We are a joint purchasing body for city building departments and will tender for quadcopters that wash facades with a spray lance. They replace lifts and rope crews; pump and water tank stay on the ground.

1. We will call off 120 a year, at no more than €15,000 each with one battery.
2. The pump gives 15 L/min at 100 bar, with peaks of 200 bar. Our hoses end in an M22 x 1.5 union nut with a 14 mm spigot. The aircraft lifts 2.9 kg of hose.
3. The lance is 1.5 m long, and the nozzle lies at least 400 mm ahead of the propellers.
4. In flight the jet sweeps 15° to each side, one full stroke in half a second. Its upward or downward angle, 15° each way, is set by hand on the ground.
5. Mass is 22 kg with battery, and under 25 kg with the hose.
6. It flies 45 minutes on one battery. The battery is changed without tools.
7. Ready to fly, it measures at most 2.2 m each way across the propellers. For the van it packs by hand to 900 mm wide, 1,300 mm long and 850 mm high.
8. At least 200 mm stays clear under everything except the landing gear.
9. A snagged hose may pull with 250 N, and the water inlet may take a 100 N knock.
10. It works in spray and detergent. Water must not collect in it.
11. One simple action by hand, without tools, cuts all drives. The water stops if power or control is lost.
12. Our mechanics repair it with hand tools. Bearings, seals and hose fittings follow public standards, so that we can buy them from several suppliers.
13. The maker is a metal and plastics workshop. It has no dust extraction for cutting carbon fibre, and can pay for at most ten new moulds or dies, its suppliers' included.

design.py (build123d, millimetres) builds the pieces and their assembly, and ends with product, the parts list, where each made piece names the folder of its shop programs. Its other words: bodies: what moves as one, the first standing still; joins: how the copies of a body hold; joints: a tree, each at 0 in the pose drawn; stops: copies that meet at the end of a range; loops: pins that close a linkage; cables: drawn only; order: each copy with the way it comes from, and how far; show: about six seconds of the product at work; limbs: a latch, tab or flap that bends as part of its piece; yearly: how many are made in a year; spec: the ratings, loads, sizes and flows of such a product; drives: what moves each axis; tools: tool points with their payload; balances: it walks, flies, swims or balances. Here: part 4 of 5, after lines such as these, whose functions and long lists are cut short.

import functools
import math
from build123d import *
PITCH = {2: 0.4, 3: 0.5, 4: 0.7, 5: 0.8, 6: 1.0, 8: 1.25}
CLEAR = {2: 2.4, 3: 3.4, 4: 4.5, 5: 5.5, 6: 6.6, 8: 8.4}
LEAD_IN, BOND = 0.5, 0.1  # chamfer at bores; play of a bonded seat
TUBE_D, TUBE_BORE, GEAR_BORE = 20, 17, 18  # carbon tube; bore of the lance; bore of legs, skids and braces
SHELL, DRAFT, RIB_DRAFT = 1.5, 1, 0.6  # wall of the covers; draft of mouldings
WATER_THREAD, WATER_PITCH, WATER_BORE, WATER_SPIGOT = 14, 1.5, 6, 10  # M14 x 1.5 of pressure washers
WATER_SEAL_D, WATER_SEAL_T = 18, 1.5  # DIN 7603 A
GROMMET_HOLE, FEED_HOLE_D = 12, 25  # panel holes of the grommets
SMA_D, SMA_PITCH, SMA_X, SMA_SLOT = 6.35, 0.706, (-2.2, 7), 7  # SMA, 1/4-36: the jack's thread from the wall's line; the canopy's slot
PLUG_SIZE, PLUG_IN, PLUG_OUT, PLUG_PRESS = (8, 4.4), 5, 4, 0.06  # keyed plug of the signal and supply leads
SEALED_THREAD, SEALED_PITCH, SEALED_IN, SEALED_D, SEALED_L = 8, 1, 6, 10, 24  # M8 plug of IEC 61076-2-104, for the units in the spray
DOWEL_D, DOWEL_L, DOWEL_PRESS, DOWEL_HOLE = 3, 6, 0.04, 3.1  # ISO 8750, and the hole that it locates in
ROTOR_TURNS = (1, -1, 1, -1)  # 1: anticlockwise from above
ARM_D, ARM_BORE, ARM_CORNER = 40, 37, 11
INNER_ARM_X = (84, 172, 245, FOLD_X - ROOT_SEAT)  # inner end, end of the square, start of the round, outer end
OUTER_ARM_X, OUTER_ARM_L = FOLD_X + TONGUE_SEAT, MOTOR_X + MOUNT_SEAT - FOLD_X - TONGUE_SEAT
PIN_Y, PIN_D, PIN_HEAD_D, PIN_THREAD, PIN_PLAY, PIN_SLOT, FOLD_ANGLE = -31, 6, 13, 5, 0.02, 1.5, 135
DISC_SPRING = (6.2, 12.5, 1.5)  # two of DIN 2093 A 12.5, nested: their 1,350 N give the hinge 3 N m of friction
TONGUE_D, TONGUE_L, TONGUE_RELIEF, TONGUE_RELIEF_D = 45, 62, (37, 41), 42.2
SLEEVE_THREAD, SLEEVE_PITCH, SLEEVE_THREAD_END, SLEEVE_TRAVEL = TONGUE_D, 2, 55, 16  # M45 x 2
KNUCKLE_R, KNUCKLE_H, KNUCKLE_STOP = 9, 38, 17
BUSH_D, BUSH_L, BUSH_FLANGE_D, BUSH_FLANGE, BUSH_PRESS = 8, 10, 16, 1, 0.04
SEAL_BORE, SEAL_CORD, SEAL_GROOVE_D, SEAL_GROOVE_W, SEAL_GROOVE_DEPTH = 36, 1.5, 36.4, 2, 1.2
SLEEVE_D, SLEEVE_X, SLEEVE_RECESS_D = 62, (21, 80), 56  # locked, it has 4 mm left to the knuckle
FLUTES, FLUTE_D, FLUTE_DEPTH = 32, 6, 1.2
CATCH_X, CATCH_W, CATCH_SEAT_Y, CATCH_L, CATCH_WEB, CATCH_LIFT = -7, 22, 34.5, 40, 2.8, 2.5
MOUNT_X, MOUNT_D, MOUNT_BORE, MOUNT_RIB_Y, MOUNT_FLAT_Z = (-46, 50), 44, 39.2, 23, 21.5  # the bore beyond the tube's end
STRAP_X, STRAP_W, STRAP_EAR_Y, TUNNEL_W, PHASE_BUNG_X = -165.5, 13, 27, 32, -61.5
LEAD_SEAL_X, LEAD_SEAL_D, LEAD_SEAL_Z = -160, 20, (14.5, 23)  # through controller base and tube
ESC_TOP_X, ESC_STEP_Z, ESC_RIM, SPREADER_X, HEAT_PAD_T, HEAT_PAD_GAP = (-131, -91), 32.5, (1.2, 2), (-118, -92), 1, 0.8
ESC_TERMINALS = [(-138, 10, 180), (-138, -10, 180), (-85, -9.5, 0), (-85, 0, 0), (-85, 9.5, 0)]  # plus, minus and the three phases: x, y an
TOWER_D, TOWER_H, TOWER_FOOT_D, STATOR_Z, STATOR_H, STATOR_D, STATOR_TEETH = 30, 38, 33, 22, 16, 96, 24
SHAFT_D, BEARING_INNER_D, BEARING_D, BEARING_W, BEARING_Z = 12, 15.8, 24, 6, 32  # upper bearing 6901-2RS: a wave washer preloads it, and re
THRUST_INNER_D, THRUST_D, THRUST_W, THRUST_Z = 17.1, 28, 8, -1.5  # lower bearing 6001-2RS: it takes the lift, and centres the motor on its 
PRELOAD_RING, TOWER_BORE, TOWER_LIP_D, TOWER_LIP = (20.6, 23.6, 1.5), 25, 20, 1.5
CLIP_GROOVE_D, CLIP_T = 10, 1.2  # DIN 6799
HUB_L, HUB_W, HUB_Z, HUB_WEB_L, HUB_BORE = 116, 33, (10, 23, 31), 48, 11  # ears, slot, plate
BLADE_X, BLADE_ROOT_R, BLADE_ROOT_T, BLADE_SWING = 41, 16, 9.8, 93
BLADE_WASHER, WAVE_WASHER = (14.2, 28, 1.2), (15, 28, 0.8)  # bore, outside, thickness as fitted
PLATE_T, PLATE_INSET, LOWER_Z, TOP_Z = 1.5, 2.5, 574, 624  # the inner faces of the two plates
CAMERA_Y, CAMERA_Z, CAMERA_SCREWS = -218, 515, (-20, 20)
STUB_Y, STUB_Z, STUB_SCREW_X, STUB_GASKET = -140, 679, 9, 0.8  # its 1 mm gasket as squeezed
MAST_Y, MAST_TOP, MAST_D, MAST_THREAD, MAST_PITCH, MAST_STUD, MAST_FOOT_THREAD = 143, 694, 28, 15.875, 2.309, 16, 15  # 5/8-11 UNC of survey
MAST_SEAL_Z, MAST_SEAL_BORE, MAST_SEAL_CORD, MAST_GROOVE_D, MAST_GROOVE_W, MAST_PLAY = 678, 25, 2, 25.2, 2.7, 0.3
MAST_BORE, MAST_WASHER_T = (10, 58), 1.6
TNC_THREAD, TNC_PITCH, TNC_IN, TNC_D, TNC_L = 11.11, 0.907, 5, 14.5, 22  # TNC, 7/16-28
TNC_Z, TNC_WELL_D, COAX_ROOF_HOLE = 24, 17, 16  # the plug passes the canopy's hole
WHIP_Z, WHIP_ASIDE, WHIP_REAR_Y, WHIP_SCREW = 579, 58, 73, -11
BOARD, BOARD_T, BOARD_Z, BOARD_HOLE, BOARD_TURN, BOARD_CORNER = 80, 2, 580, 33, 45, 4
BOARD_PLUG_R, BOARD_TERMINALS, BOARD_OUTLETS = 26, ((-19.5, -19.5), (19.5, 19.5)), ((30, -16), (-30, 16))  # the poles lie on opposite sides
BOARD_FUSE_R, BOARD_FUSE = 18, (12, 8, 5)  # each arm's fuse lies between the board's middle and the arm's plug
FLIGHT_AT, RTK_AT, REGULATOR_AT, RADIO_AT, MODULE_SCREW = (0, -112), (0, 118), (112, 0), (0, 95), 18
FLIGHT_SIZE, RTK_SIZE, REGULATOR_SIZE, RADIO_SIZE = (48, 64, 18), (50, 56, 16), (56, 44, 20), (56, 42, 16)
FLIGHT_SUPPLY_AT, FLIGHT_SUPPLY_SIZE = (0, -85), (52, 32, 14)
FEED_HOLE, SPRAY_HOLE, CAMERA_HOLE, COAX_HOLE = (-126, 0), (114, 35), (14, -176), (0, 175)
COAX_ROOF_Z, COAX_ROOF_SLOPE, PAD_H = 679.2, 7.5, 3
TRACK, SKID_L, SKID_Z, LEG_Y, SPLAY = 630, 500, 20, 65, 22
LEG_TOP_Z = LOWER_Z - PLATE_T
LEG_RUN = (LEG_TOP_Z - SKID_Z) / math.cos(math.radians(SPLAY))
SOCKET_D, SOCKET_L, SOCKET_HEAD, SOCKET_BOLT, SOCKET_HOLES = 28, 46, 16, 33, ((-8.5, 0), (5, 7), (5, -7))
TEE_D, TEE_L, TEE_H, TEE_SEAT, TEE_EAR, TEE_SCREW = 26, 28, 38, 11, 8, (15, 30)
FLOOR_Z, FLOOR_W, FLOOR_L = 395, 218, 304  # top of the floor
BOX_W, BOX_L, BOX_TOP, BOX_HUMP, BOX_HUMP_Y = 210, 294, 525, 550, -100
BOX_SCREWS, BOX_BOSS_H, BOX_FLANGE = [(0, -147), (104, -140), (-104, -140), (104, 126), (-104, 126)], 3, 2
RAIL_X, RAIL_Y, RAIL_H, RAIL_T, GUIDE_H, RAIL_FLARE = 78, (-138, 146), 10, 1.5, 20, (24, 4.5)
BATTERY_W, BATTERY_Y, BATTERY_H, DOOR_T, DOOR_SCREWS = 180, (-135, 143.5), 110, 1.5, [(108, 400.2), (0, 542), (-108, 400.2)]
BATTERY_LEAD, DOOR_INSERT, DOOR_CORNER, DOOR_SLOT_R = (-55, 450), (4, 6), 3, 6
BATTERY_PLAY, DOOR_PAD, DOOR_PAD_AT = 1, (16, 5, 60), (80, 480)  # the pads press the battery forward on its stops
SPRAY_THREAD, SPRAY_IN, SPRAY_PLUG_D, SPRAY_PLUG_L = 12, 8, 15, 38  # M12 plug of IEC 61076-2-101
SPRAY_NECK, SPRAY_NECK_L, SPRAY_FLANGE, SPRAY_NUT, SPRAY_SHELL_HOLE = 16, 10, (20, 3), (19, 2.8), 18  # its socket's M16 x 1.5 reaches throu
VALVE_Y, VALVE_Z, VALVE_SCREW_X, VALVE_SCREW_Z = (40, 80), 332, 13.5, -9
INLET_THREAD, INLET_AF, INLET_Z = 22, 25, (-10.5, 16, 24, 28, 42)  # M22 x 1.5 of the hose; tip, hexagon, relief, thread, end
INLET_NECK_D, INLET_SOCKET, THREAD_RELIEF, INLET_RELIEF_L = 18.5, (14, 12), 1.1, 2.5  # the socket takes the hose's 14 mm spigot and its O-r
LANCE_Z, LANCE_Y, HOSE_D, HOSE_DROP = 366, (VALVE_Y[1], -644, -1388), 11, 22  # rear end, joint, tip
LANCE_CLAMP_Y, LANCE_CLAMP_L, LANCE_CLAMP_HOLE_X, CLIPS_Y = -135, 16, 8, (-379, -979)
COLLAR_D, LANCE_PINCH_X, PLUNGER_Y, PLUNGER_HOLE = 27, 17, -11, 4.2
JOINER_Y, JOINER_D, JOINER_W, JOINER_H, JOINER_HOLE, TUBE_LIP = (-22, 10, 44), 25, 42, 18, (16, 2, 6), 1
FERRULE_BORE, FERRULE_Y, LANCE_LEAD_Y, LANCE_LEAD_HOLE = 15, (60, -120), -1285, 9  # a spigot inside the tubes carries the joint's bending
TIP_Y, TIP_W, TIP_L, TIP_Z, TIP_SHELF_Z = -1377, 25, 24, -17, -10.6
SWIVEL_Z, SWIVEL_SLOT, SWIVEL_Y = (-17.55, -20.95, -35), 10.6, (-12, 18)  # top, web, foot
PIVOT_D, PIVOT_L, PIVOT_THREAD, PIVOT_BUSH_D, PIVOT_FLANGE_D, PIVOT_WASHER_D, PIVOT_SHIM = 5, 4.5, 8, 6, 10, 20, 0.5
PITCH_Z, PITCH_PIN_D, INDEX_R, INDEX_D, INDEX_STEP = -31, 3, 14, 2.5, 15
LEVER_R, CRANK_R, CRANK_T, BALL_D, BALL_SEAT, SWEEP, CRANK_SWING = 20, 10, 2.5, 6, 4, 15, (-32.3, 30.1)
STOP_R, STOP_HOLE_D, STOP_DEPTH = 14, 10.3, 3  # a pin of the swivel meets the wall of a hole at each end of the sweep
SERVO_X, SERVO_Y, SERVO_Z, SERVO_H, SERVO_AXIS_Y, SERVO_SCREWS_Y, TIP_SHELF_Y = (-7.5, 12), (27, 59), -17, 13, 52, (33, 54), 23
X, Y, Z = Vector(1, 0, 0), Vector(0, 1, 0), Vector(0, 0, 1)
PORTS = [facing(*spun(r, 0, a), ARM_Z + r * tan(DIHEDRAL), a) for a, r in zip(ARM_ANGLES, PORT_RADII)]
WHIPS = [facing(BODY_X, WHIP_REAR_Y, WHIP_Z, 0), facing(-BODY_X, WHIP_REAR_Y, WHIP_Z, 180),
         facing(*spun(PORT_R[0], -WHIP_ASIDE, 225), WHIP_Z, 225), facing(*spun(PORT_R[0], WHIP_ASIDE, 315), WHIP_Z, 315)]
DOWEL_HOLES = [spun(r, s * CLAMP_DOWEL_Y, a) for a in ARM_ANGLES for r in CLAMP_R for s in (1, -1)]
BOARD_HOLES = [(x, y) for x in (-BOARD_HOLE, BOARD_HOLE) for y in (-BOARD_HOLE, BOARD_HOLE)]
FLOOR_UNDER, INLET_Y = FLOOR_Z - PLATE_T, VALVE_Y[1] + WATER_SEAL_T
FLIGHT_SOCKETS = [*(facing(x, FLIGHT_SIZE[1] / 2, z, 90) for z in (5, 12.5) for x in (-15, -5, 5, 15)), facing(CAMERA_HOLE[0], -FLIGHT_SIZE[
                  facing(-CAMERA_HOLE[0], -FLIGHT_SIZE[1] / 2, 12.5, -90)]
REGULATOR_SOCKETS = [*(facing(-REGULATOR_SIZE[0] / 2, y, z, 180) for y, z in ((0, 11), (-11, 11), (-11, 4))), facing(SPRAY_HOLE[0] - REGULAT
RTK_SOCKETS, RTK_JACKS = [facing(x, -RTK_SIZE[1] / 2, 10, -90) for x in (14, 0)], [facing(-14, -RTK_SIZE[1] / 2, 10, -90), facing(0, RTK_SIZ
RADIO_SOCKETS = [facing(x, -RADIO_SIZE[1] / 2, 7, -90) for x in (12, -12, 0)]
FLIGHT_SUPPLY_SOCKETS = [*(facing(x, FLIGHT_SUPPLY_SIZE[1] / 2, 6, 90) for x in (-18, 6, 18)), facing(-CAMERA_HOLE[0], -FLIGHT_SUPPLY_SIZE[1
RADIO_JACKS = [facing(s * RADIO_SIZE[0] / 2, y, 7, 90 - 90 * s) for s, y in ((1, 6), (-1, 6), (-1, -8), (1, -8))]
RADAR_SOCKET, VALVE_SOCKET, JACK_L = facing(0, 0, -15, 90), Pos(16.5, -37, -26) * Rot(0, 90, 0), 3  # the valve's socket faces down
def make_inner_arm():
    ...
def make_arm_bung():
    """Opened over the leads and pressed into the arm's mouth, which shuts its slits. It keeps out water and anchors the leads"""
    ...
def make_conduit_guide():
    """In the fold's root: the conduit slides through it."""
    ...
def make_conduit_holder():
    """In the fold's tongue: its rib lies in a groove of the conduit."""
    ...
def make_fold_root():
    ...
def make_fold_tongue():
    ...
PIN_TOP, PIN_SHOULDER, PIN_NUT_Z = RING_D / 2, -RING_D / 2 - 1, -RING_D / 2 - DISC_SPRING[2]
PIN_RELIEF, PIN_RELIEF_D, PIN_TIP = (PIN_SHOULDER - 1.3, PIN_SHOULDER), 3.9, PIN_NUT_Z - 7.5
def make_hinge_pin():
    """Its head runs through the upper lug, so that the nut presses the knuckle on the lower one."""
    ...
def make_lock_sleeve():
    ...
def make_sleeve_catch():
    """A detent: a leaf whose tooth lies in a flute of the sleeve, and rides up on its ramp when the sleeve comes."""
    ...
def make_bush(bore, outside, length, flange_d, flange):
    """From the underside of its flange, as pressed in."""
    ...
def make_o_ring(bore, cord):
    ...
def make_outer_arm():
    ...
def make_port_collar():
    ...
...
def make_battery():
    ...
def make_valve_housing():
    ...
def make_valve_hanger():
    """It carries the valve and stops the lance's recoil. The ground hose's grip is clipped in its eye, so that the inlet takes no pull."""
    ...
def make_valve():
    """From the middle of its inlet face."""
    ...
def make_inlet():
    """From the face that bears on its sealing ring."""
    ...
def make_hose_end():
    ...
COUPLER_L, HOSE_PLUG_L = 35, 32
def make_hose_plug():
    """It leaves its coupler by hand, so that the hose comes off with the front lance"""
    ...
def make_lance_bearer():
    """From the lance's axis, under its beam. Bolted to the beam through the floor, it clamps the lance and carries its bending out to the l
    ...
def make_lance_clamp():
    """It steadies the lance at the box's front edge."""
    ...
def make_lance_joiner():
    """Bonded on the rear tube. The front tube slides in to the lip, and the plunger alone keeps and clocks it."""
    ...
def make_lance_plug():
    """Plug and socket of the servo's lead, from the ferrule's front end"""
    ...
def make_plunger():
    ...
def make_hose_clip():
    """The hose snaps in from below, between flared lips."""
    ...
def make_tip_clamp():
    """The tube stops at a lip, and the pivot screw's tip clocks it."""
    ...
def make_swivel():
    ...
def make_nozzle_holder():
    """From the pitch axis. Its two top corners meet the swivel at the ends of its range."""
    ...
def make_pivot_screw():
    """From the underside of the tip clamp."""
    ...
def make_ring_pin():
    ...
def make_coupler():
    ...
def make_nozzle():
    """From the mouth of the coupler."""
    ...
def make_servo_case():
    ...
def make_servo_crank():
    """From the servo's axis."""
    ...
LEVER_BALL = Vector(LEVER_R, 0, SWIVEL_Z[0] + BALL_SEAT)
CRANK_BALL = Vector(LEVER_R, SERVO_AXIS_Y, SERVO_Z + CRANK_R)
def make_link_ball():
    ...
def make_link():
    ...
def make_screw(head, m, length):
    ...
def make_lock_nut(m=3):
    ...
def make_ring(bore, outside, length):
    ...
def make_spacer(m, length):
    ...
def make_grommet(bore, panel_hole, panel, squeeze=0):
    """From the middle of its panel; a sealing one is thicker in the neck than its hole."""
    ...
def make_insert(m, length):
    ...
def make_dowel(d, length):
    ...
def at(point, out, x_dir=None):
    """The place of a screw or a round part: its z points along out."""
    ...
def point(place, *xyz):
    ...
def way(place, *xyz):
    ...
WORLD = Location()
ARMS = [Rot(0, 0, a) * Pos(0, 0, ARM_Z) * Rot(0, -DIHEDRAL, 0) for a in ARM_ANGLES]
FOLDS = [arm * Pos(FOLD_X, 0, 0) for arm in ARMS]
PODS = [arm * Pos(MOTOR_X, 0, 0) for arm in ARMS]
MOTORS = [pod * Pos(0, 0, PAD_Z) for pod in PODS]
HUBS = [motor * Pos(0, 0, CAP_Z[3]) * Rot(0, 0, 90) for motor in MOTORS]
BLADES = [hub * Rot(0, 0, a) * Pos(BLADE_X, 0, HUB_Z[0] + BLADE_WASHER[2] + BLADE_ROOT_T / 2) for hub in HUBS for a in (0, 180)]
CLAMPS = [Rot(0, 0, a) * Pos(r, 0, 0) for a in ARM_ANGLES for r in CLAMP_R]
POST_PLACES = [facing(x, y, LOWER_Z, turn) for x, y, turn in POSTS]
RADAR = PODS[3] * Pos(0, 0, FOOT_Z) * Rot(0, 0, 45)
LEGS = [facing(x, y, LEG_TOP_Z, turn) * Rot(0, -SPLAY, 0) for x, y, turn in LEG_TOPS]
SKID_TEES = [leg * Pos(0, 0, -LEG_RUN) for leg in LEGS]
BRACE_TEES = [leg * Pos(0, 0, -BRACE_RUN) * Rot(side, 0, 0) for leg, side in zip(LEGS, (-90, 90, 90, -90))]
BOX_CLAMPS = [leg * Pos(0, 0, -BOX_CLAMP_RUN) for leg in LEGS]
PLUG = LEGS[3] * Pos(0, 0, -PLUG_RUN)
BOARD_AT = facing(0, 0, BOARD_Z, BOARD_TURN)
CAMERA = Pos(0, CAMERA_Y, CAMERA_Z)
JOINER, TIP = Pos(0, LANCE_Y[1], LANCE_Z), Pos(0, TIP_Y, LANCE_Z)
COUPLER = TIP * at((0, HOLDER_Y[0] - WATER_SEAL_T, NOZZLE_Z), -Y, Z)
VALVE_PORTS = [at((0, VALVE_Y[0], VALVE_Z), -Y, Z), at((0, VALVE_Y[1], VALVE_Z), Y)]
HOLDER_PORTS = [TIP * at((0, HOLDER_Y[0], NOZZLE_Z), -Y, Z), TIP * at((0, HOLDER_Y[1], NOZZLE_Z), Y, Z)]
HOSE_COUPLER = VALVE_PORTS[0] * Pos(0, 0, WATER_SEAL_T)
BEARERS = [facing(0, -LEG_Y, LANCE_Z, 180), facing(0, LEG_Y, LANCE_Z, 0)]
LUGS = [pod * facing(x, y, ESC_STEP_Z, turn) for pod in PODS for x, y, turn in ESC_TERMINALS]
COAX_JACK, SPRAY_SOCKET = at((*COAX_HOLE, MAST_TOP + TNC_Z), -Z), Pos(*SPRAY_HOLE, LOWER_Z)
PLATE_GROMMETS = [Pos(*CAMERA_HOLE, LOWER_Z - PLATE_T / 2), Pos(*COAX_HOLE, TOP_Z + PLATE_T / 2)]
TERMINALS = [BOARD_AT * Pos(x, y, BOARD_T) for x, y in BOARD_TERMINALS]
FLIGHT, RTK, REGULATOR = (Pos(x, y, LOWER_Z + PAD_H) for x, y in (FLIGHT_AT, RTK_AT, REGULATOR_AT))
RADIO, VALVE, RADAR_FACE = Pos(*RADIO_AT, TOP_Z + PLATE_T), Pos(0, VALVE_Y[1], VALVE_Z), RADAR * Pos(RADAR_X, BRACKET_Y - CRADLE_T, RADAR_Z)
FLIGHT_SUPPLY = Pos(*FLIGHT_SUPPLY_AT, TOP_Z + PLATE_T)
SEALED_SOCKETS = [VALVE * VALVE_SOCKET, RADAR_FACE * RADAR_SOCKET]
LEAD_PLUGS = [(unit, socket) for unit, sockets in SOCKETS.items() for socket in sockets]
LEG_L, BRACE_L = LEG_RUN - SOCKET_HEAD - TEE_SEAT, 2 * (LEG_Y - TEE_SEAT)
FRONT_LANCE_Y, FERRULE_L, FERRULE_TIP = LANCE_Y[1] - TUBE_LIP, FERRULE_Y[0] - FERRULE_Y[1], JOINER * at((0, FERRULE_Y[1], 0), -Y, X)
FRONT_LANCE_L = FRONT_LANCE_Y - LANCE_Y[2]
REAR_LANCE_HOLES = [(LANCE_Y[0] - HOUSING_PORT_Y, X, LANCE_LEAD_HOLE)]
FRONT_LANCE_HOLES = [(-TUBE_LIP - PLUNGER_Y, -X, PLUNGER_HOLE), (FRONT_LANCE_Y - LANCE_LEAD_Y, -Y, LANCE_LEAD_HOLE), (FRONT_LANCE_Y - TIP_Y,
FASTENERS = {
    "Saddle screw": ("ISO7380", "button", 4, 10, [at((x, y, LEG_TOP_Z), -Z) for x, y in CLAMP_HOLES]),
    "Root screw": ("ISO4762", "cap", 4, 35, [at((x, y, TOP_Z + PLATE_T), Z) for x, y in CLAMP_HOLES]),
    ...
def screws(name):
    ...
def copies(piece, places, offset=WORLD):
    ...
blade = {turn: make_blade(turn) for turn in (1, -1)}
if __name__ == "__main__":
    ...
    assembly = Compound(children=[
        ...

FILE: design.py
        *copies(make_dowel(DOWEL_D + DOWEL_PRESS, DOWEL_L), [Pos(x, y, LEG_TOP_Z) for x, y in DOWEL_HOLES]),  # Saddle dowel
        *copies(make_root_cap(), CLAMPS, Pos(0, 0, TOP_Z) * Rot(180, 0, 0)),  # Root cap
        *copies(make_shell_post(), POST_PLACES),  # Shell post
        make_canopy(),  # Canopy-1
        make_lower_shell(),  # Lower shell-1
        make_nose(),  # Nose-1
        *copies(make_port_collar(), PORTS),  # Port collar
        *copies(make_inner_arm(), ARMS),  # Inner arm
        *copies(make_arm_bung(), ARMS, at((INNER_ARM_X[0], 0, 0), X, Y)),  # Arm bung
        *copies(make_fold_root(), FOLDS),  # Fold root
        *copies(make_fold_tongue(), FOLDS),  # Fold tongue
        *copies(make_conduit_guide(), FOLDS, at((0, 0, 0), -X, -Y)),  # Conduit guide
        *copies(make_conduit_holder(), FOLDS, at((0, 0, 0), X, Y)),  # Conduit holder
        *copies(make_lock_sleeve(), FOLDS),  # Lock sleeve
        *copies(make_sleeve_catch(), FOLDS),  # Sleeve catch
        *copies(make_hinge_pin(), FOLDS, Pos(0, PIN_Y, 0)),  # Hinge pin
        *copies(make_ring(*DISC_SPRING), FOLDS, Pos(0, PIN_Y, PIN_NUT_Z)),  # Hinge spring
        *copies(make_lock_nut(PIN_THREAD), FOLDS, at((0, PIN_Y, PIN_NUT_Z), -Z)),  # Hinge nut
        *copies(make_bush(PIN_D, BUSH_D, BUSH_L, BUSH_FLANGE_D, BUSH_FLANGE), [f * at((0, PIN_Y, s * KNUCKLE_H / 2), Z * s) for f in FOLDS for s in (1, -1)]),  # Hinge bush
        *copies(make_o_ring(SEAL_BORE, SEAL_CORD), FOLDS, at((SEAL_GROOVE_DEPTH / 2, 0, 0), X)),  # Fold seal
        *copies(make_outer_arm(), ARMS, Pos(OUTER_ARM_X, 0, 0)),  # Outer arm
        *copies(make_motor_mount(), PODS),  # Motor mount
        *copies(make_motor_base(), MOTORS),  # Motor base
        *copies(make_bearing_outer_ring(BEARING_INNER_D, BEARING_D, BEARING_W), MOTORS, Pos(0, 0, BEARING_Z)),  # Bearing outer ring
        *copies(make_ring(SHAFT_D, BEARING_INNER_D, BEARING_W), MOTORS, Pos(0, 0, BEARING_Z)),  # Bearing inner ring
        *copies(make_bearing_outer_ring(THRUST_INNER_D, THRUST_D, THRUST_W), MOTORS, Pos(0, 0, THRUST_Z)),  # Lower bearing outer ring
        *copies(make_ring(SHAFT_D, THRUST_INNER_D, THRUST_W), MOTORS, Pos(0, 0, THRUST_Z)),  # Lower bearing inner ring
        *copies(make_ring(*PRELOAD_RING), MOTORS, Pos(0, 0, PRELOAD_Z)),  # Preload washer
        *copies(make_bearing_spacer(), MOTORS, Pos(0, 0, THRUST_TOP)),  # Bearing spacer
        *copies(make_stator(), MOTORS, Pos(0, 0, STATOR_Z)),  # Stator
        *copies(make_magnet_ring(), MOTORS),  # Magnet ring
        *copies(make_bell_cap(), MOTORS),  # Bell cap
        *copies(make_motor_shaft(), MOTORS),  # Motor shaft
        *copies(make_shaft_clip(), MOTORS, Pos(0, 0, THRUST_Z - CLIP_T - 0.03)),  # Shaft clip
        *copies(make_hub(), HUBS),  # Hub
        *copies(make_hub_plate(), HUBS, Pos(0, 0, HUB_Z[1])),  # Hub plate
        *copies(blade[1], BLADES[0:2] + BLADES[4:6]),  # Blade CCW
        *copies(blade[-1], BLADES[2:4] + BLADES[6:8]),  # Blade CW
        *copies(make_ring(*BLADE_WASHER), [b * Pos(0, 0, z) for b in BLADES for z in (-BLADE_ROOT_T / 2 - BLADE_WASHER[2], BLADE_ROOT_T / 2)]),  # Blade washer
        *copies(make_ring(*WAVE_WASHER), BLADES, Pos(0, 0, BLADE_ROOT_T / 2 + BLADE_WASHER[2])),  # Blade spring
        *copies(make_controller_base(), PODS),  # Controller base
        *copies(make_controller(), PODS),  # Controller
        *copies(make_lead_lug(), LUGS),  # Lead lug
        *copies(make_heat_pad(), PODS, Pos(0, 0, SPREADER_Z)),  # Heat pad
        *copies(make_controller_cover(), PODS),  # Controller cover
        *copies(make_phase_bung(), PODS, at((PHASE_BUNG_X, 0, 0), X, Y)),  # Phase bung
        *copies(make_lead_seal(), PODS, Pos(LEAD_SEAL_X, 0, 0)),  # Lead seal
        *copies(make_controller_strap(), PODS, Pos(STRAP_X, 0, 0)),  # Controller strap
        *copies(make_lamp_lens(), PODS, Pos(MOUNT_X[1], 0, 0)),  # Lamp lens
        *copies(make_lamp(), PODS, Pos(MOUNT_X[1], 0, 0)),  # Lamp
        RADAR * make_radar_bracket(),  # Radar bracket-1
        RADAR * make_radar_cradle(),  # Radar cradle-1
        RADAR_FACE * make_radar(),  # Radar-1
        Pos(0, MAST_Y, TOP_Z + PLATE_T) * make_antenna_mast(),  # Antenna mast-1
        Pos(0, MAST_Y, TOP_Z - MAST_WASHER_T) * make_ring(6.4, 12, MAST_WASHER_T),  # Mast washer-1
        Pos(0, MAST_Y, MAST_TOP) * make_mushroom_antenna(),  # Mushroom antenna-1
        COAX_JACK * make_coax_plug(),  # Coax plug-1
        Pos(0, MAST_Y, MAST_SEAL_Z) * make_o_ring(MAST_SEAL_BORE, MAST_SEAL_CORD),  # Mast seal-1
        Pos(0, STUB_Y, STUB_Z + STUB_GASKET) * make_stub_antenna(),  # Stub antenna-1
        Pos(0, STUB_Y, STUB_Z) * make_ring(22, 28, 1),  # Stub gasket-1

        Pos(*COAX_HOLE, COAX_ROOF_Z - 0.55 * SHELL) * Rot(-COAX_ROOF_SLOPE, 0, 0) * make_grommet(4, COAX_ROOF_HOLE, SHELL, 0.7),  # Coax grommet-1
        *copies(make_grommet(8.5, GROMMET_HOLE, PLATE_T), PLATE_GROMMETS),  # Grommet
        Pos(*FEED_HOLE, LOWER_Z - PLATE_T / 2) * make_grommet(20, FEED_HOLE_D, PLATE_T),  # Feed grommet-1
        *copies(make_whip_antenna(), WHIPS),  # Whip antenna
        *copies(make_antenna_socket(), WHIPS),  # Antenna socket
        CAMERA * make_camera_mount(),  # Camera mount-1
        CAMERA * make_camera_head(),  # Camera head-1
        CAMERA * make_camera_dome(),  # Camera dome-1
        BOARD_AT * make_power_board(),  # Power board-1
        *copies(make_spacer(3, BOARD_Z - LOWER_Z), [BOARD_AT * Pos(x, y, LOWER_Z - BOARD_Z) for x, y in BOARD_HOLES]),  # Board spacer
        *copies(make_lock_nut(), [BOARD_AT * Pos(x, y, BOARD_T) for x, y in BOARD_HOLES]),  # Board nut
        *copies(make_arm_plug(), [BOARD_AT * Rot(0, 0, 90 * k) * Pos(BOARD_PLUG_R, 0, BOARD_T) for k in range(4)]),  # Arm plug
        *copies(make_arm_fuse(), [BOARD_AT * Rot(0, 0, 90 * k) * Pos(BOARD_FUSE_R, 0, BOARD_T) for k in range(4)]),  # Arm fuse
        *copies(make_battery_terminal(), TERMINALS),  # Battery terminal
        *copies(make_terminal_boot(), TERMINALS),  # Terminal boot
        *copies(make_regulator_plug(), [BOARD_AT * Pos(x, y, BOARD_T) for x, y in BOARD_OUTLETS]),  # Regulator plug
        *copies(make_damping_pad(), [Pos(x, y, LOWER_Z) for x, y in (FLIGHT_AT, RTK_AT, REGULATOR_AT)]),  # Damping pad
        FLIGHT * make_module(FLIGHT_SIZE, FLIGHT_SOCKETS),  # Flight controller-1
        RTK * make_module(RTK_SIZE, RTK_SOCKETS, RTK_JACKS),  # RTK unit-1
        REGULATOR * make_module(REGULATOR_SIZE, REGULATOR_SOCKETS, fins=7),  # Regulator-1
        FLIGHT_SUPPLY * make_module(FLIGHT_SUPPLY_SIZE, FLIGHT_SUPPLY_SOCKETS, fins=5, screwed=True),  # Flight regulator-1
        RADIO * make_module(RADIO_SIZE, RADIO_SOCKETS, RADIO_JACKS, fins=7, screwed=True),  # Radio-1
        *copies(make_lead_plug(), [socket for _, socket in LEAD_PLUGS]),  # Lead plug
        *copies(make_sealed_plug(), SEALED_SOCKETS),  # Sealed plug
        *copies(make_leg_socket(), LEGS),  # Leg socket
        *copies(make_tube(LEG_L, GEAR_BORE, [(LEG_L + SOCKET_HEAD - SOCKET_BOLT, w, CLEAR[3]) for w in (Y, -Y)]), LEGS, Pos(0, 0, TEE_SEAT - LEG_RUN)),  # Leg
        *copies(make_lock_nut(), [leg * at((0, -s * SOCKET_D / 2, -SOCKET_BOLT), Y * -s) for leg, s in zip(LEGS, (-1, 1, 1, -1))]),  # Leg nut
        *copies(make_tee(), SKID_TEES + BRACE_TEES),  # Tee
        *copies(make_tube(BRACE_L, GEAR_BORE), BRACE_TEES[::2], Pos(0, 0, TEE_SEAT)),  # Brace
        *copies(make_tube(SKID_L, GEAR_BORE), [at((s * TRACK / 2, -SKID_L / 2, SKID_Z), Y) for s in (1, -1)]),  # Skid
        *copies(make_foot_sleeve(), [at((s * TRACK / 2, e * SKID_L / 2, SKID_Z), Y * -e) for s in (1, -1) for e in (-1, 1)]),  # Foot sleeve
        *copies(make_box_clamp(), BOX_CLAMPS),  # Box clamp
        PLUG * make_plug_holder(),  # Plug holder-1
        PLUG * make_battery_plug(),  # Battery plug-1
        Pos(0, 0, FLOOR_Z) * make_box_floor(),  # Box floor-1
        *copies(make_box_beam(), [Pos(0, y, FLOOR_Z) for y in (-LEG_Y, LEG_Y)]),  # Box beam
        make_box_cover(),  # Box cover-1
        make_battery_rail(1),  # Left battery rail-1
        make_battery_rail(-1),  # Right battery rail-1
        SPRAY_SOCKET * make_spray_socket(),  # Spray socket-1
        SPRAY_SOCKET * Pos(0, 0, -PLATE_T - SPRAY_NUT[1]) * make_spray_nut(),  # Spray nut-1
        SPRAY_SOCKET * Pos(0, 0, -SPRAY_NECK_L) * make_spray_plug(),  # Spray plug-1
        Pos(0, SPRAY_HOLE[1], GRIP_Z) * make_lead_grip(),  # Lead grip-1
        *copies(make_lock_nut(), [at((x, y, FLOOR_UNDER), -Z) for x, y in BOX_SCREWS]),  # Box nut
        Pos(0, BOX_L / 2, 0) * make_box_door(),  # Box door-1
        Pos(0, BOX_L / 2, 0) * make_door_trim(),  # Door trim-1
        *copies(make_door_pad(), [Pos(s * DOOR_PAD_AT[0], BOX_L / 2, DOOR_PAD_AT[1]) for s in (-1, 1)]),  # Door pad
        *copies(make_insert(*DOOR_INSERT), [at((x, BOX_L / 2, z), Y) for x, z in DOOR_SCREWS]),  # Door insert
        *copies(make_screw("thumb", 4, 8), [at((x, BOX_L / 2 + DOOR_T, z), Y) for x, z in DOOR_SCREWS]),  # Door screw
        Pos(0, 0, FLOOR_Z + RAIL_H) * make_battery(),  # Battery-1
        make_valve_hanger(),  # Valve hanger-1
        VALVE * make_valve(),  # Valve-1
        make_valve_housing(),  # Valve housing-1
        at((0, INLET_Y, VALVE_Z), Y) * make_inlet(),  # Inlet-1
        HOSE_COUPLER * Pos(0, 0, COUPLER_L) * make_hose_plug(),  # Hose plug-1
        HOLDER_PORTS[1] * Pos(0, 0, WATER_SEAL_T) * make_hose_end(),  # Hose end-1
        *copies(make_ring(WATER_THREAD + 0.2, WATER_SEAL_D, WATER_SEAL_T), VALVE_PORTS),  # Valve seal
        *copies(make_ring(WATER_THREAD + 0.2, WATER_SEAL_D, WATER_SEAL_T), HOLDER_PORTS),  # Holder seal
        *copies(make_lance_bearer(), BEARERS),  # Lance bearer
        Pos(0, LANCE_CLAMP_Y, LANCE_Z) * make_lance_clamp(),  # Lance clamp-1
        at((0, LANCE_Y[0], LANCE_Z), -Y, X) * make_tube(LANCE_Y[0] - LANCE_Y[1], TUBE_BORE, REAR_LANCE_HOLES),  # Rear lance-1
        at((0, FRONT_LANCE_Y, LANCE_Z), -Y, X) * make_tube(FRONT_LANCE_L, TUBE_BORE, FRONT_LANCE_HOLES),  # Front lance-1
        JOINER * at((0, FERRULE_Y[0], 0), -Y, X) * make_tube(FERRULE_L, FERRULE_BORE, [(FERRULE_Y[0] - PLUNGER_Y, -X, PLUNGER_HOLE)], TUBE_BORE - BOND),  # Ferrule-1
        FERRULE_TIP * make_lance_plug(),  # Lance plug-1
        JOINER * make_lance_joiner(),  # Lance joiner-1
        JOINER * at((-JOINER_W / 2, PLUNGER_Y, 0), -X) * make_plunger(),  # Plunger-1
        *copies(make_hose_clip(), [Pos(0, y, LANCE_Z) for y in CLIPS_Y]),  # Hose clip
        *copies(make_lock_nut(), [PLUG * at((-5, PINCH_REACH, 0), -X), *(at((-5, y, LANCE_Z + PINCH_REACH), -X) for y in CLIPS_Y)]),  # Pinch nut
        TIP * make_tip_clamp(),  # Tip clamp-1
        TIP * make_swivel(),  # Swivel-1
        TIP * Pos(0, STOP_R, SWIVEL_Z[1]) * make_dowel(DOWEL_D + DOWEL_PRESS, DOWEL_L),  # Stop pin-1
        TIP * Pos(0, 0, TIP_Z) * make_pivot_screw(),  # Pivot screw-1
        TIP * Pos(0, 0, TIP_Z - PIVOT_SHIM) * make_ring(PIVOT_D + 0.2, PIVOT_WASHER_D, PIVOT_SHIM),  # Pivot washer-1
        TIP * at((0, 0, SWIVEL_Z[1]), -Z) * make_bush(PIVOT_D, PIVOT_BUSH_D, 3.5, PIVOT_FLANGE_D, PIVOT_SHIM),  # Pivot bush-1
        TIP * Pos(0, 0, PITCH_Z) * make_nozzle_holder(),  # Nozzle holder-1
        TIP * at((-12, 0, PITCH_Z), X) * make_dowel(PITCH_PIN_D + DOWEL_PRESS, 24),  # Pitch pin-1
        TIP * Pos(0, INDEX_R, PITCH_Z) * make_ring_pin(),  # Ring pin-1
        *copies(make_coupler(), [COUPLER, HOSE_COUPLER]),  # Coupler
        COUPLER * Pos(0, 0, COUPLER_L) * make_nozzle(),  # Nozzle-1
        TIP * make_servo_case(),  # Servo case-1
        TIP * Pos(0, SERVO_AXIS_Y, SERVO_Z) * make_servo_crank(),  # Servo crank-1
        *copies(make_link_ball(), [TIP * at(LEVER_BALL, Z), TIP * at(CRANK_BALL, X)]),  # Link ball
        TIP * make_link(),  # Link-1
        *screws("Saddle screw"),  # Saddle screw
        *screws("Root screw"),  # Root screw
        *screws("Post foot screw"),  # Post foot screw
        *screws("Post head screw"),  # Post head screw
        *screws("Canopy screw"),  # Canopy screw
        *screws("Socket screw"),  # Socket screw
        *screws("Board screw"),  # Board screw
        *screws("Module screw"),  # Module screw
        *screws("Antenna socket screw"),  # Antenna socket screw
        *screws("Mast screw"),  # Mast screw
        *screws("Stub screw"),  # Stub screw
        *screws("Nose screw"),  # Nose screw
        *screws("Fold root screw"),  # Fold root screw
        *screws("Tongue key screw"),  # Tongue key screw
        *screws("Catch screw"),  # Catch screw
        *screws("Mount screw"),  # Mount screw
        *screws("Mount key screw"),  # Mount key screw
        *screws("Motor screw"),  # Motor screw
        *screws("Lens screw"),  # Lens screw
        *screws("Hub screw"),  # Hub screw
        *screws("Blade screw"),  # Blade screw
        *screws("Cover screw"),  # Cover screw
        *screws("Lug screw"),  # Lug screw
        *screws("Strap screw"),  # Strap screw
        *screws("Bracket screw"),  # Bracket screw
        *screws("Cradle screw"),  # Cradle screw
        *screws("Radar screw"),  # Radar screw
        *screws("Leg bolt"),  # Leg bolt
        *screws("Tee screw"),  # Tee screw
        *screws("Box clamp screw"),  # Box clamp screw
        *screws("Beam screw"),  # Beam screw
        *screws("Inner bearer screw"),  # Inner bearer screw
        *screws("Outer bearer screw"),  # Outer bearer screw
        *screws("Rail screw"),  # Rail screw
        *screws("Box screw"),  # Box screw
        *screws("Holder pinch screw"),  # Holder pinch screw
        *screws("Plug screw"),  # Plug screw
        *screws("Hanger screw"),  # Hanger screw
        *screws("Valve screw"),  # Valve screw
        *screws("Housing screw"),  # Housing screw
        *screws("Lance clamp screw"),  # Lance clamp screw
        *screws("Lance pinch screw"),  # Lance pinch screw
        *screws("Clip screw"),  # Clip screw
        *screws("Servo screw"),  # Servo screw
        *screws("Ball screw"),  # Ball screw
    ])


# ================================================================ product
def each(name, first, last=None):
    """The names of copies first to last."""
    return [f"{name}-{k}" for k in range(first, (last or first) + 1)]


def share(name, i, count=1):
    """The copies that belong to the i-th arm, leg or blade."""
    return each(name, i * count + 1, (i + 1) * count)


def all_of(name):
    return each(name, 1, len(FASTENERS[name][4]))


def made(name, material, finish, **more):
    return {name: {"folder": name.lower().replace(" ", "_"), "material": material, "finish": finish, **more}}


def bought(name, what, finish, material, grams, *threads):
    return {name: {"bought": what, "finish": finish, "material": material, "grams": grams, **({"threads": list(threads)} if threads else {})}}


def thread(male, d, start, end, pitch=None):
    return {"male": male, "d": d, "pitch": pitch or PITCH[d], "from": list(start), "to": list(end)}


def sealed_thread(socket):
    return thread(False, SEALED_THREAD, point(socket, 0, 0, 0), point(socket, -SEALED_IN, 0, 0), SEALED_PITCH)


def carbon(name, d, bore, length, work="cut"):
    return bought(name, f"carbon fibre tube {d} x {bore} x {length:.0f}, {work} by its maker", "#2b2c2e plastic", "carbon fibre", round(math.pi / 4 * (d * d - bore * bore) * length * 1.55e-3))


def blade_name(k):
    return f"Blade {'CCW' if ROTOR_TURNS[k // 2] > 0 else 'CW'}-{k // 4 * 2 + k % 2 + 1}"


ALU, PLATE = "aluminium 6061-T6", "aluminium 7075-T6"
BLACK, NYLON, GREY = "#2a2b2d anodised aluminium", "#2a2b2d plastic", "#cfd0d4 paint"
BRIGHT_SCREWS = ("Canopy screw", "Nose screw", "Housing screw", "Hanger screw", "Valve screw", "Ball screw", "Servo screw", "Blade screw", "Fold root screw", "Mount key screw")
SPIGOT_THREAD = thread(True, WATER_THREAD, (0, 0, 0), (0, 0, -WATER_SPIGOT), WATER_PITCH)
MODULE_THREADS = [thread(False, 3, (s * MODULE_SCREW, 0, 0), (s * MODULE_SCREW, 0, 7)) for s in (-1, 1)]
CAMERA_UNIT = "camera on a tilt servo motor, 12 V 3 W, Ethernet video, with dampers and dome"
SERVO_UNIT = "waterproof steel-geared coreless servo 8.4 V 1 N m, with position feedback and horn"
LINK_UNIT = "M2 link rod with two ball ends"
SPRAY_UNIT = "M12 panel socket, 8 poles, 2 A each, IP67, with M16 x 1.5 nut"
MOTOR_UNIT = "frameless outrunner motor 9616, 100 rpm/V, 62 V 2500 W"

pieces = {}

for piece in (
    made("Lower plate", PLATE, BLACK), made("Top plate", PLATE, BLACK), made("Box floor", PLATE, GREY),
    *(made(n, ALU, BLACK) for n in ("Root saddle", "Root cap", "Shell post", "Fold root", "Motor base", "Bell cap", "Hub", "Hub plate", "Antenna mast", "Leg socket", "Box clamp",
                                    "Lance clamp", "Lance joiner", "Tip clamp", "Swivel", "Lance bearer")),
    made("Nozzle holder", "stainless steel 304", "blackened steel"),
    made("Hinge pin", "stainless steel 303", "stainless steel", threads=[thread(True, PIN_THREAD, (0, 0, PIN_RELIEF[0]), (0, 0, PIN_TIP))]),
    made("Fold tongue", ALU, BLACK, threads=[thread(True, SLEEVE_THREAD, (TONGUE_RELIEF[1], 0, 0), (TONGUE_L, 0, 0), SLEEVE_PITCH)]),
    made("Lock sleeve", "PA6-GF30", NYLON, threads=[thread(False, SLEEVE_THREAD, (TONGUE_RELIEF[1], 0, 0), (SLEEVE_THREAD_END, 0, 0), SLEEVE_PITCH)]),
    made("Motor mount", "aluminium 6063-T6", BLACK), made("Bearing spacer", ALU, "aluminium"), made("Motor shaft", "stainless steel 303", "stainless steel"),
    *(made(n, "rubber EPDM", "black rubber") for n in ("Port collar", "Arm bung", "Phase bung", "Lead grip")), made("Foot sleeve", "foam", "#2e2e2f rubber"),
    *(made(n, "PP", "#cfd0d4 plastic") for n in ("Canopy", "Box cover")), *(made(n, "PA12", GREY) for n in ("Lower shell", "Nose", "Valve housing")),
    made("Controller cover", "aluminium A380", "#2a2b2d paint"),
    *(made(n, "PA6-GF30", NYLON) for n in ("Controller base", "Tee")), made("Lamp lens", "PC", "clear"),
    *(made(n, "PA12", NYLON) for n in ("Controller strap", "Radar cradle", "Plug holder", "Hose clip", "Sleeve catch", "Left battery rail", "Right battery rail", "Conduit guide", "Conduit holder")),
    made("Box door", "aluminium 5052-H32", GREY),
    made("Radar bracket", "aluminium 5052-H32", BLACK), made("Valve hanger", ALU, "aluminium"), made("Box beam", ALU, "aluminium"),
    made("Inlet", "brass C360", "brass", threads=[thread(True, WATER_THREAD, (0, 0, -INLET_RELIEF_L), (0, 0, INLET_Z[0]), WATER_PITCH)]),
    made("Power board", "FR4", "green plastic"),
    bought("Inner arm", "bladder-moulded carbon fibre tube 40 x 37 x 257, square to round, cut and drilled by its maker", "#2b2c2e plastic", "carbon fibre", 85),
    carbon("Outer arm", ARM_D, ARM_BORE, OUTER_ARM_L, "cut and drilled"), carbon("Leg", TUBE_D, GEAR_BORE, LEG_L, "cut and drilled"), carbon("Brace", TUBE_D, GEAR_BORE, BRACE_L),
    carbon("Skid", TUBE_D, GEAR_BORE, SKID_L), carbon("Rear lance", TUBE_D, TUBE_BORE, LANCE_Y[0] - LANCE_Y[1], "cut and drilled"), carbon("Front lance", TUBE_D, TUBE_BORE, FRONT_LANCE_L, "cut and drilled"),
    carbon("Ferrule", TUBE_BORE, FERRULE_BORE, FERRULE_L, "ground to slide, cut and drilled"),
    bought("Stator", MOTOR_UNIT, "copper", "electrical steel", 430), bought("Magnet ring", MOTOR_UNIT, BLACK, "steel", 205),
    bought("Blade CCW", "folding propeller blade 36 x 19 inch, CCW", "#353638 plastic", "carbon-filled nylon", 98),
    bought("Blade CW", "folding propeller blade 36 x 19 inch, CW", "#353638 plastic", "carbon-filled nylon", 98),
    bought("Controller", "potted sensorless FOC motor controller 14S 62 V 80 A, with M4 terminals, heat spreader and a short-proof 12 V outlet", "#1a1a1b paint", "aluminium", 95,
           *(thread(False, 4, (x, y, ESC_STEP_Z), (x, y, ESC_STEP_Z - ESC_THREAD)) for x, y, _ in ESC_TERMINALS)),
    bought("Lead lug", "crimp ring lug M4 for 10 AWG, with heat-shrink sleeve", "copper", "copper", 1.2), bought("Heat pad", "thermal gap pad 26 x 26 x 1, 6 W/mK", "grey rubber", "silicone", 2),
    bought("Lamp", "potted LED navigation lamp 12 V 1 W, with a fused outlet for 12 V and CAN", "white plastic", "aluminium", 5),
    bought("Hinge bush", "flanged plain bush 6 x 8 x 10, flange 16", "#55565a plastic", "acetal", 0.5),
    bought("Hinge spring", "two nested disc springs DIN 2093 A 12.5", "stainless steel", "stainless spring steel 301", 1),
    bought("Preload washer", "wave spring washer for a 24 mm bearing, 2.8 free, 60 N at 1.5", "stainless steel", "stainless spring steel 301", 0.3),
    bought("Blade washer", "PTFE washer 14.2 x 28 x 1.2", "#55565a plastic", "PTFE", 1.2),
    bought("Blade spring", "thin wave spring washer 15 x 28 of 0.3 strip, 2 free, 60 N at 0.8", "stainless steel", "stainless spring steel 301", 1),
    bought("Pivot bush", "flanged plain bush 5 x 6 x 3.5", "#55565a plastic", "acetal", 0.1), bought("Pivot washer", "thrust washer 5.2 x 20 x 0.5 of PTFE with 25% carbon", "#55565a plastic", "PTFE", 0.3),
    bought("Pitch pin", "coiled spring pin ISO 8750 3 x 24", "stainless steel", "stainless steel", 1),
    *(bought(n, f"coiled spring pin ISO 8750 {DOWEL_D} x {DOWEL_L}", "stainless steel", "stainless steel", 0.25) for n in ("Saddle dowel", "Stop pin")),
    *(bought(n, "copper sealing ring DIN 7603 A 14 x 18 x 1.5", "copper", "copper", 1.3) for n in ("Valve seal", "Holder seal")),
    bought("Lead seal", "slit sealing insert of an M32 cable gland, for two leads of 5 mm and two of 3", "black rubber", "rubber EPDM", 2.6),
    bought("Terminal boot", "insulating boot for an M8 terminal and a 6 AWG lead", "black rubber", "silicone", 2.5),
    bought("Lead plug", "keyed latching plug, up to 6 poles, 5 A", "white plastic", "PA6", 0.4),
    bought("Sealed plug", "M8 overmoulded plug, keyed, 4 poles, 3 A, IP67", NYLON, "TPU", 5, thread(True, SEALED_THREAD, (0, 0, 0), (-SEALED_IN, 0, 0), SEALED_PITCH)),
    bought("Spray socket", SPRAY_UNIT, "stainless steel", "brass", 12, thread(True, SPRAY_NECK, (0, 0, 0), (0, 0, -SPRAY_NECK_L), 1.5),
           thread(False, SPRAY_THREAD, (0, 0, -SPRAY_NECK_L), (0, 0, SPRAY_IN - SPRAY_NECK_L), 1)),
    bought("Spray nut", SPRAY_UNIT, "stainless steel", "brass", 2.5, thread(False, SPRAY_NECK, (0, 0, 0), (0, 0, SPRAY_NUT[1]), 1.5)),
    bought("Spray plug", "M12 plug for two leads, keyed, 8 poles, 2 A each, IP67", NYLON, "PA6", 14, thread(True, SPRAY_THREAD, (0, 0, 0), (0, 0, SPRAY_IN), 1)),
    bought("Lance plug", "M8 plug and panel socket, 4 poles, 3 A, IP67", NYLON, "PA6", 5),
    bought("Coax plug", "TNC crimp plug for 4 mm coax, IP67", "stainless steel", "brass", 11, thread(False, TNC_THREAD, (0, 0, 0.5), (0, 0, TNC_IN), TNC_PITCH)),
    bought("Grommet", "open grommet 8.5 for a 12 mm hole", "black rubber", "rubber EPDM", 0.6), bought("Feed grommet", "open grommet 20 for a 25 mm hole", "black rubber", "rubber EPDM", 1.7),
    bought("Coax grommet", "split sealing grommet 4 for a 16 mm hole", "black rubber", "rubber EPDM", 1.2), bought("Stub gasket", "flat gasket 22 x 28 x 1", "black rubber", "rubber EPDM", 0.3),
    bought("Door trim", "U-channel edge trim for 1.5 mm sheet, cut to 135", "black rubber", "rubber EPDM", 2), bought("Door pad", "self-adhesive foam pad 16 x 60 x 5", "black rubber", "foam", 0.7),
    bought("Radar", "77 GHz ranging radar 12 V 2 W, CAN, IP67, with M8 socket", NYLON, "PC", 85, sealed_thread(RADAR_SOCKET)),
    bought("Mushroom antenna", "GNSS survey antenna 152 mm, 5/8-11, TNC", "#d9dadd plastic", "ASA", 260, thread(False, MAST_THREAD, (0, 0, 0), (0, 0, MAST_STUD + 2), MAST_PITCH),
           thread(True, TNC_THREAD, (0, COAX_HOLE[1] - MAST_Y, TNC_Z), (0, COAX_HOLE[1] - MAST_Y, TNC_Z - TNC_IN), TNC_PITCH)),
    bought("Stub antenna", "helical GNSS antenna 28 x 54, SMA", NYLON, "ASA", 25, *(thread(False, 3, (s * STUB_SCREW_X, 0, 0), (s * STUB_SCREW_X, 0, 7)) for s in (-1, 1))),
    bought("Whip antenna", "2.4 GHz whip antenna with elbow, SMA", NYLON, "TPE", 14, thread(False, SMA_D, (WHIP_NUT_X[0], 0, 0), (WHIP_NUT_X[1], 0, 0), SMA_PITCH)),
    bought("Antenna socket", "SMA panel jack with foot", "brass", "brass", 6, thread(True, SMA_D, (SMA_X[0], 0, 0), (SMA_X[1], 0, 0), SMA_PITCH),
           thread(False, 3, (WHIP_SCREW, 0, LOWER_Z - WHIP_Z), (WHIP_SCREW, 0, LOWER_Z - WHIP_Z + 4))),
    bought("Camera mount", CAMERA_UNIT, "#1d1d1f plastic", "PC", 60, *(thread(False, 3, (0, y, LEG_TOP_Z - CAMERA_Z), (0, y, LEG_TOP_Z - CAMERA_Z - 10)) for y in CAMERA_SCREWS)),
    bought("Camera head", CAMERA_UNIT, "#38393b plastic", "PC", 35), bought("Camera dome", CAMERA_UNIT, "clear", "PC", 14),
    bought("Board spacer", "hexagon spacer M3 x 6, tapped through", "stainless steel", "stainless steel", 1, thread(False, 3, (0, 0, 0), (0, 0, BOARD_Z - LOWER_Z))),
    bought("Arm fuse", "surface-mount fuse 60 A, 70 V, breaks 1,500 A, blows within a minute at 120 A", "white plastic", "PA6", 1.5),
    bought("Arm plug", "XT60PW plug and socket, 60 A", "#e6b81e plastic", "PA6", 8), bought("Regulator plug", "XT30U plug and socket, 15 A", "#e6b81e plastic", "PA6", 2),
    bought("Battery terminal", "M8 solder power terminal, 36 pins, 240 A steady, with bolt and lug", "brass", "brass", 24),
    bought("Damping pad", "double-sided damping foam tape 40 x 40 x 3", "grey rubber", "foam", 1),
    bought("Flight controller", "flight controller with gyros, barometer and two supply inputs, 5 V 4 W", "#7d8085 paint", "aluminium", 75),
    bought("RTK unit", "dual-antenna RTK receiver 5 V 2 W", "#3a3c40 paint", "aluminium", 55),
    bought("Regulator", "DC-DC regulator 62 V to 12, 8.4 and 5 V, 60 W, each outlet current-limited, with switched valve output", "#3a3c40 paint", "aluminium", 80),
    bought("Flight regulator", "DC-DC regulator 62 V to 12 and 5 V, 30 W, each outlet current-limited", "#3a3c40 paint", "aluminium", 35, *MODULE_THREADS),
    bought("Radio", "control and video radio 12 V 8 W, with Ethernet input", "#3a3c40 paint", "aluminium", 60, *MODULE_THREADS),
    bought("Battery plug", "anti-spark battery plug and socket 180 A steady, 380 A peak, with current sensor and signal pins", "#f07a22 plastic", "PA6", 45,
           *(thread(False, 3, (PLUG_X, -PLUG_W / 2, z), (PLUG_X, -PLUG_W / 2 + 7, z)) for z in PLUG_SCREWS_Z)),
    bought("Battery", "semi-solid lithium battery 14S 41 Ah 53 V, with protection, 150 A slow fuse, thermistor and CAN", "#3a3c40 plastic", "PC", 9000),
    bought("Door screw", "knurled thumb screw M4 x 8", "stainless steel", "stainless steel", 5, thread(True, 4, (0, 0, 0), (0, 0, -8))),
    bought("Valve", "high-pressure solenoid valve 200 bar, normally shut, 12 V 12 W, M14 x 1.5, IP67 coil with M8 socket", "stainless steel", "stainless steel", 330, sealed_thread(VALVE_SOCKET),
           thread(False, WATER_THREAD, (0, 0, 0), (0, -WATER_SPIGOT, 0), WATER_PITCH), thread(False, WATER_THREAD, (0, VALVE_Y[0] - VALVE_Y[1], 0), (0, VALVE_Y[0] - VALVE_Y[1] + WATER_SPIGOT, 0), WATER_PITCH),
           *(thread(False, 4, (s * VALVE_SCREW_X, 0, VALVE_SCREW_Z), (s * VALVE_SCREW_X, -9, VALVE_SCREW_Z)) for s in (-1, 1))),
    bought("Hose end", "crimped swivel end M14 x 1.5 of a DN6 pressure hose, 200 bar", "stainless steel", "stainless steel", 35, SPIGOT_THREAD),
    bought("Hose plug", "crimped 1/4 inch quick plug of a DN6 pressure hose, 200 bar", "stainless steel", "stainless steel", 28),
    bought("Coupler", "1/4 inch quick coupler M14 x 1.5, 275 bar", "stainless steel", "stainless steel", 62, SPIGOT_THREAD),
    bought("Nozzle", "25 degree fan nozzle 1.5 mm on a 1/4 inch quick plug", "#3fbf8a plastic", "stainless steel", 20),
    bought("Plunger", "index plunger M6, pin 4", BLACK, "stainless steel", 7, thread(True, 6, (0, 0, 0), (0, 0, -10.5))),
    bought("Pivot screw", "low-head shoulder screw 5 x 4.5, M4", "stainless steel", "stainless steel", 2, thread(True, 4, (0, 0, 0), (0, 0, PIVOT_THREAD))),
    bought("Ring pin", "ring pin 2.5 x 30 with ball detent", "stainless steel", "stainless steel", 2),
    bought("Servo case", SERVO_UNIT, BLACK, "aluminium", 20, *(thread(False, 2, (SERVO_X[0], y, SERVO_Z), (SERVO_X[0] + 6, y, SERVO_Z)) for y in SERVO_SCREWS_Y)),
    bought("Servo crank", SERVO_UNIT, BLACK, "aluminium", 2, thread(False, 2, (LEVER_R - BALL_SEAT, 0, CRANK_R), (LEVER_R - BALL_SEAT - CRANK_T, 0, CRANK_R))),
    bought("Link ball", LINK_UNIT, "stainless steel", "stainless steel", 0.8), bought("Link", LINK_UNIT, NYLON, "PA6", 1.5),
):
    pieces.update(piece)
pieces.update({n: {"bought": b} for n, b in {
    "Hinge nut": f"ISO10511 M{PIN_THREAD}", "Fold seal": f"ORING {SEAL_BORE}x{SEAL_CORD}", "Mast seal": f"ORING {MAST_SEAL_BORE}x{MAST_SEAL_CORD}",
    "Bearing outer ring": "BEARING 6901", "Bearing inner ring": "BEARING 6901", "Lower bearing outer ring": "BEARING 6001", "Lower bearing inner ring": "BEARING 6001",
    "Shaft clip": f"DIN6799 {CLIP_GROOVE_D}", "Board nut": "ISO10511 M3", "Leg nut": "ISO10511 M3",
    "Box nut": "ISO10511 M3", "Pinch nut": "ISO10511 M3", "Mast washer": "ISO7089 M6", "Door insert": "INSERT M4x6"}.items()})
pieces.update({n: {"bought": f"{standard} {'' if head == 'pan' else 'M'}{m}x{length}", "finish": "stainless steel" if n in BRIGHT_SCREWS else "blackened steel", "material": "stainless steel 304"}
               for n, (standard, head, m, length, _) in FASTENERS.items()})
for name in ("Board nut", "Leg nut", "Box nut", "Pinch nut", "Mast washer", "Hinge nut"):
    pieces[name].update(finish="stainless steel", material="stainless steel 304")
pieces["Shaft clip"].update(finish="stainless steel", material="stainless spring steel 301")


def put(names, place=None, *toward, travel=40):
    names = [names] if isinstance(names, str) else names
    return {"put": names, **({"from": way(place, *toward), "travel": travel} if toward else {})}


def drive_in(name, i=None, count=None):
    """Steps that put screws in along their own axes: all of that name, or those of the i-th arm."""
    places, steps = FASTENERS[name][4], {}
    for k in range(len(places)) if i is None else range(i * count, (i + 1) * count):
        steps.setdefault(tuple(v + 0.0 for v in way(places[k], 0, 0, 1)), []).append(f"{name}-{k + 1}")
    return [{"put": names, "from": list(toward), "travel": FASTENERS[name][3] + 5} for toward, names in steps.items()]


def plug_in(unit):
    """Steps that push a unit's plugs home."""
    return [put(f"Lead plug-{k + 1}", socket, 1, 0, 0, travel=PLUG_IN + 2) for k, (owner, socket) in enumerate(LEAD_PLUGS) if owner == unit]


def group(name, *steps):
    return {"group": name, "steps": list(steps)}


bodies, joins, joints, stops, drives, limbs, arm_steps, rotor_steps = {"frame": ["Lower plate-1"]}, [], [], [], [], [], [], []
for i, arm in enumerate(ARMS):
    n = i + 1
    one = lambda name: f"{name}-{n}"
    upper, lower = ([one(f"{bearing} {ring} ring") for ring in ("outer", "inner")] for bearing in ("Bearing", "Lower bearing"))
    bushes = share("Hinge bush", i, 2)
    bodies[f"arm {n}"] = [*map(one, ("Fold tongue", "Fold seal", "Outer arm", "Tongue key screw", "Motor mount", "Motor base", "Preload washer", "Stator", "Controller base", "Controller",
                                     "Controller cover", "Phase bung", "Lead seal", "Controller strap", "Lamp lens", "Lamp", "Conduit holder", "Heat pad")), *bushes, upper[0], lower[0], *share("Mount screw", i, 2),
                          *share("Mount key screw", i, 2), *share("Motor screw", i, 4), *share("Lens screw", i, 2), *share("Cover screw", i, 4), *share("Strap screw", i, 2),
                          *share("Lead lug", i, 5), *share("Lug screw", i, 5), *(name for step in plug_in(one("Controller")) for name in step["put"])]
    bodies[f"sleeve {n}"] = [one("Lock sleeve")]
    bodies[f"rotor {n}"] = [*map(one, ("Magnet ring", "Bell cap", "Motor shaft", "Bearing spacer", "Shaft clip", "Hub", "Hub plate")), upper[1], lower[1], *share("Hub screw", i, 4),
                            *share("Blade screw", i, 2), *share("Blade washer", i, 4), *share("Blade spring", i, 2)]
    joins += [[one("Inner arm"), one("Fold root"), "glue"], [one("Outer arm"), one("Fold tongue"), "glue"], [one("Arm bung"), one("Inner arm"), "press"],
              [one("Conduit guide"), one("Fold root"), "glue"], [one("Conduit holder"), one("Fold tongue"), "glue"],
              *([b, one("Fold tongue"), "press"] for b in bushes), [one("Fold seal"), one("Fold tongue"), "press"], [one("Port collar"), one("Inner arm"), "press"],
              [one("Motor mount"), one("Outer arm"), "clamp"], [one("Controller strap"), one("Outer arm"), "clamp"], [one("Lead seal"), one("Controller base"), "press"],
              [one("Phase bung"), one("Controller base"), "glue"], [one("Heat pad"), one("Controller"), "glue"],  # the pad is self-adhesive
              [one("Lamp"), one("Lamp lens"), "glue"], [lower[0], one("Motor base"), "press"], [upper[0], one("Motor base"), "glue"],
              *([b, one("Motor shaft"), "press"] for b in (upper[1], lower[1])),
              [one("Stator"), one("Motor base"), "glue"], [one("Magnet ring"), one("Bell cap"), "glue"], [one("Motor shaft"), one("Bell cap"), "press"],
              [one("Shaft clip"), one("Motor shaft"), "snap"]]
    unlocked, unscrewed = (360 * travel / SLEEVE_PITCH for travel in (SLEEVE_TRAVEL, TONGUE_L - TONGUE_RELIEF[1] + 1))
    stowed = {f"catch {n}": CATCH_LIFT, f"sleeve {n}": unlocked, f"blade {2 * n - 1}": 90, f"blade {2 * n}": -90}
    joints += [{"name": f"fold {n}", "type": "hinge", "on": "frame", "moves": f"arm {n}", "at": point(FOLDS[i], 0, PIN_Y, 0), "axis": way(arm, 0, 0, -1), "range": [0, FOLD_ANGLE],
                "after": stowed, "holds_by": [bushes[1], one("Fold root")]},
               {"name": f"sleeve {n}", "type": "screw", "on": f"arm {n}", "moves": f"sleeve {n}", "at": point(FOLDS[i], 0, 0, 0), "axis": way(arm, 1, 0, 0), "pitch": SLEEVE_PITCH,
                "range": [0, unscrewed], "after": {f"catch {n}": CATCH_LIFT}, "comes_out": True,  # a firm turn also lifts the catch, flute by flute
                "holds_by": [one("Sleeve catch"), one("Lock sleeve")]},
               {"name": f"rotor {n}", "type": "hinge", "on": f"arm {n}", "moves": f"rotor {n}", "at": point(MOTORS[i], 0, 0, TOWER_H), "axis": way(arm, 0, 0, ROTOR_TURNS[i])}]
    stops += [{"joint": f"fold {n}", "at": angle, "between": [one("Fold tongue"), one("Fold root")]} for angle in (0, FOLD_ANGLE)]
    stops += [{"joint": f"sleeve {n}", "at": 0, "between": [one("Lock sleeve"), one("Fold root")]}]
    drives.append({"joint": f"rotor {n}", "by": [one("Stator"), one("Magnet ring")], "rated": 4, "peak": 7, "speed": 18000, "brake": False})
    limbs.append({"name": f"catch {n}", "of": one("Sleeve catch"), "box": [[0, SLEEVE_D / 2 - FLUTE_DEPTH, -CATCH_W], [CATCH_L + 1, CATCH_SEAT_Y + 1, CATCH_W]],
                  "at": point(FOLDS[i], 0, CATCH_SEAT_Y - CATCH_WEB / 2, 0), "axis": way(arm, 0, 0, 1), "range": [0, CATCH_LIFT]})
    for k in (2 * i, 2 * i + 1):
        bodies[f"blade {k + 1}"] = [blade_name(k)]
        joints.append({"name": f"blade {k + 1}", "type": "hinge", "on": f"rotor {n}", "moves": f"blade {k + 1}", "at": point(BLADES[k], 0, 0, 0), "axis": way(arm, 0, 0, 1),
                       "range": [-BLADE_SWING, BLADE_SWING], "holds_by": [f"Blade washer-{2 * k + 2}", blade_name(k)]})
        stops += [{"joint": f"blade {k + 1}", "at": s * BLADE_SWING, "between": [blade_name(k), one("Hub")]} for s in (-1, 1)]
    arm_steps += [
        group(f"bell {n}", put(one("Bell cap")), put(one("Motor shaft"), arm, 0, 0, 1, travel=60), put(one("Magnet ring"), arm, 0, 0, -1),
              put(upper, arm, 0, 0, -1, travel=50), put(one("Bearing spacer"), arm, 0, 0, -1)),  # the upper bearing is pressed by its inner ring, the lower one by both rings at once
        group(f"motor {n}", put(one("Motor base")), put([one("Preload washer"), one("Stator")], arm, 0, 0, 1), put(f"@bell {n}", arm, 0, 0, 1, travel=60), put(lower, arm, 0, 0, -1, travel=20),
              put(one("Shaft clip"), arm, -1, 0, 0, travel=20)),
        group(f"controller base {n}", put(one("Controller base")), put(one("Phase bung"), arm, 0, 0, 1), put(one("Lead seal"), arm, 0, 0, -1)),  # the seal closes round the leads
        group(f"fold root {n}", put(one("Fold root")), put(one("Conduit guide"), arm, -1, 0, 0, travel=70)),
        group(f"lamp {n}", put(one("Lamp lens")), put(one("Lamp"), arm, -1, 0, 0, travel=25)),
        group(f"outer arm {n}", put(one("Fold tongue")), put(one("Fold seal"), arm, -1, 0, 0, travel=15), put(bushes[0], arm, 0, 0, 1, travel=15), put(bushes[1], arm, 0, 0, -1, travel=15),
              put([one("Lock sleeve"), one("Conduit holder")], arm, 1, 0, 0, travel=70), put(one("Outer arm"), arm, 1, 0, 0, travel=80), *drive_in("Tongue key screw", i, 1),
              put(one("Motor mount"), arm, 1, 0, 0, travel=85), *drive_in("Mount key screw", i, 2), *drive_in("Mount screw", i, 2),
              put(f"@controller base {n}", arm, 0, 0, 1), put(one("Controller strap"), arm, 0, 0, -1), *drive_in("Strap screw", i, 2),
              put(f"@motor {n}", arm, 0, 0, 1), *drive_in("Motor screw", i, 4), put(f"@lamp {n}", arm, 1, 0, 0), *drive_in("Lens screw", i, 2),
              put(one("Controller"), arm, 0, 0, 1), put(share("Lead lug", i, 5), arm, 0, 0, 1), *drive_in("Lug screw", i, 5), *plug_in(one("Controller")),
              put(one("Heat pad"), arm, 0, 0, 1), put(one("Controller cover"), arm, 0, 0, 1), *drive_in("Cover screw", i, 4)),
        group(f"arm {n}", put(one("Inner arm")), put(one("Port collar"), arm, 1, 0, 0, travel=200), put(f"@fold root {n}", arm, 1, 0, 0, travel=60), *drive_in("Fold root screw", i, 4),
              put(f"@outer arm {n}", arm, 1, 0, 0, travel=60), put(one("Hinge pin"), arm, 0, 0, 1, travel=70), put(one("Hinge spring"), arm, 0, 0, -1, travel=15),
              put(one("Hinge nut"), arm, 0, 0, -1, travel=15), put(one("Sleeve catch"), arm, 0, 1, 0, travel=20), *drive_in("Catch screw", i, 1), put(one("Arm bung"), arm, -1, 0, 0, travel=10)),
        put(f"@arm {n}", WORLD, 0, 0, 1, travel=80)]
    washers = share("Blade washer", i, 4)
    rotor_steps += [put(one("Hub"), arm, 0, 0, 1), *drive_in("Hub screw", i, 4), put(washers[::2], arm, 0, 0, 1), put([blade_name(2 * i), blade_name(2 * i + 1)], arm, 0, 0, 1),
                    put(washers[1::2], arm, 0, 0, 1), put(share("Blade spring", i, 2), arm, 0, 0, 1), put(one("Hub plate"), arm, 0, 0, 1), *drive_in("Blade screw", i, 2)]
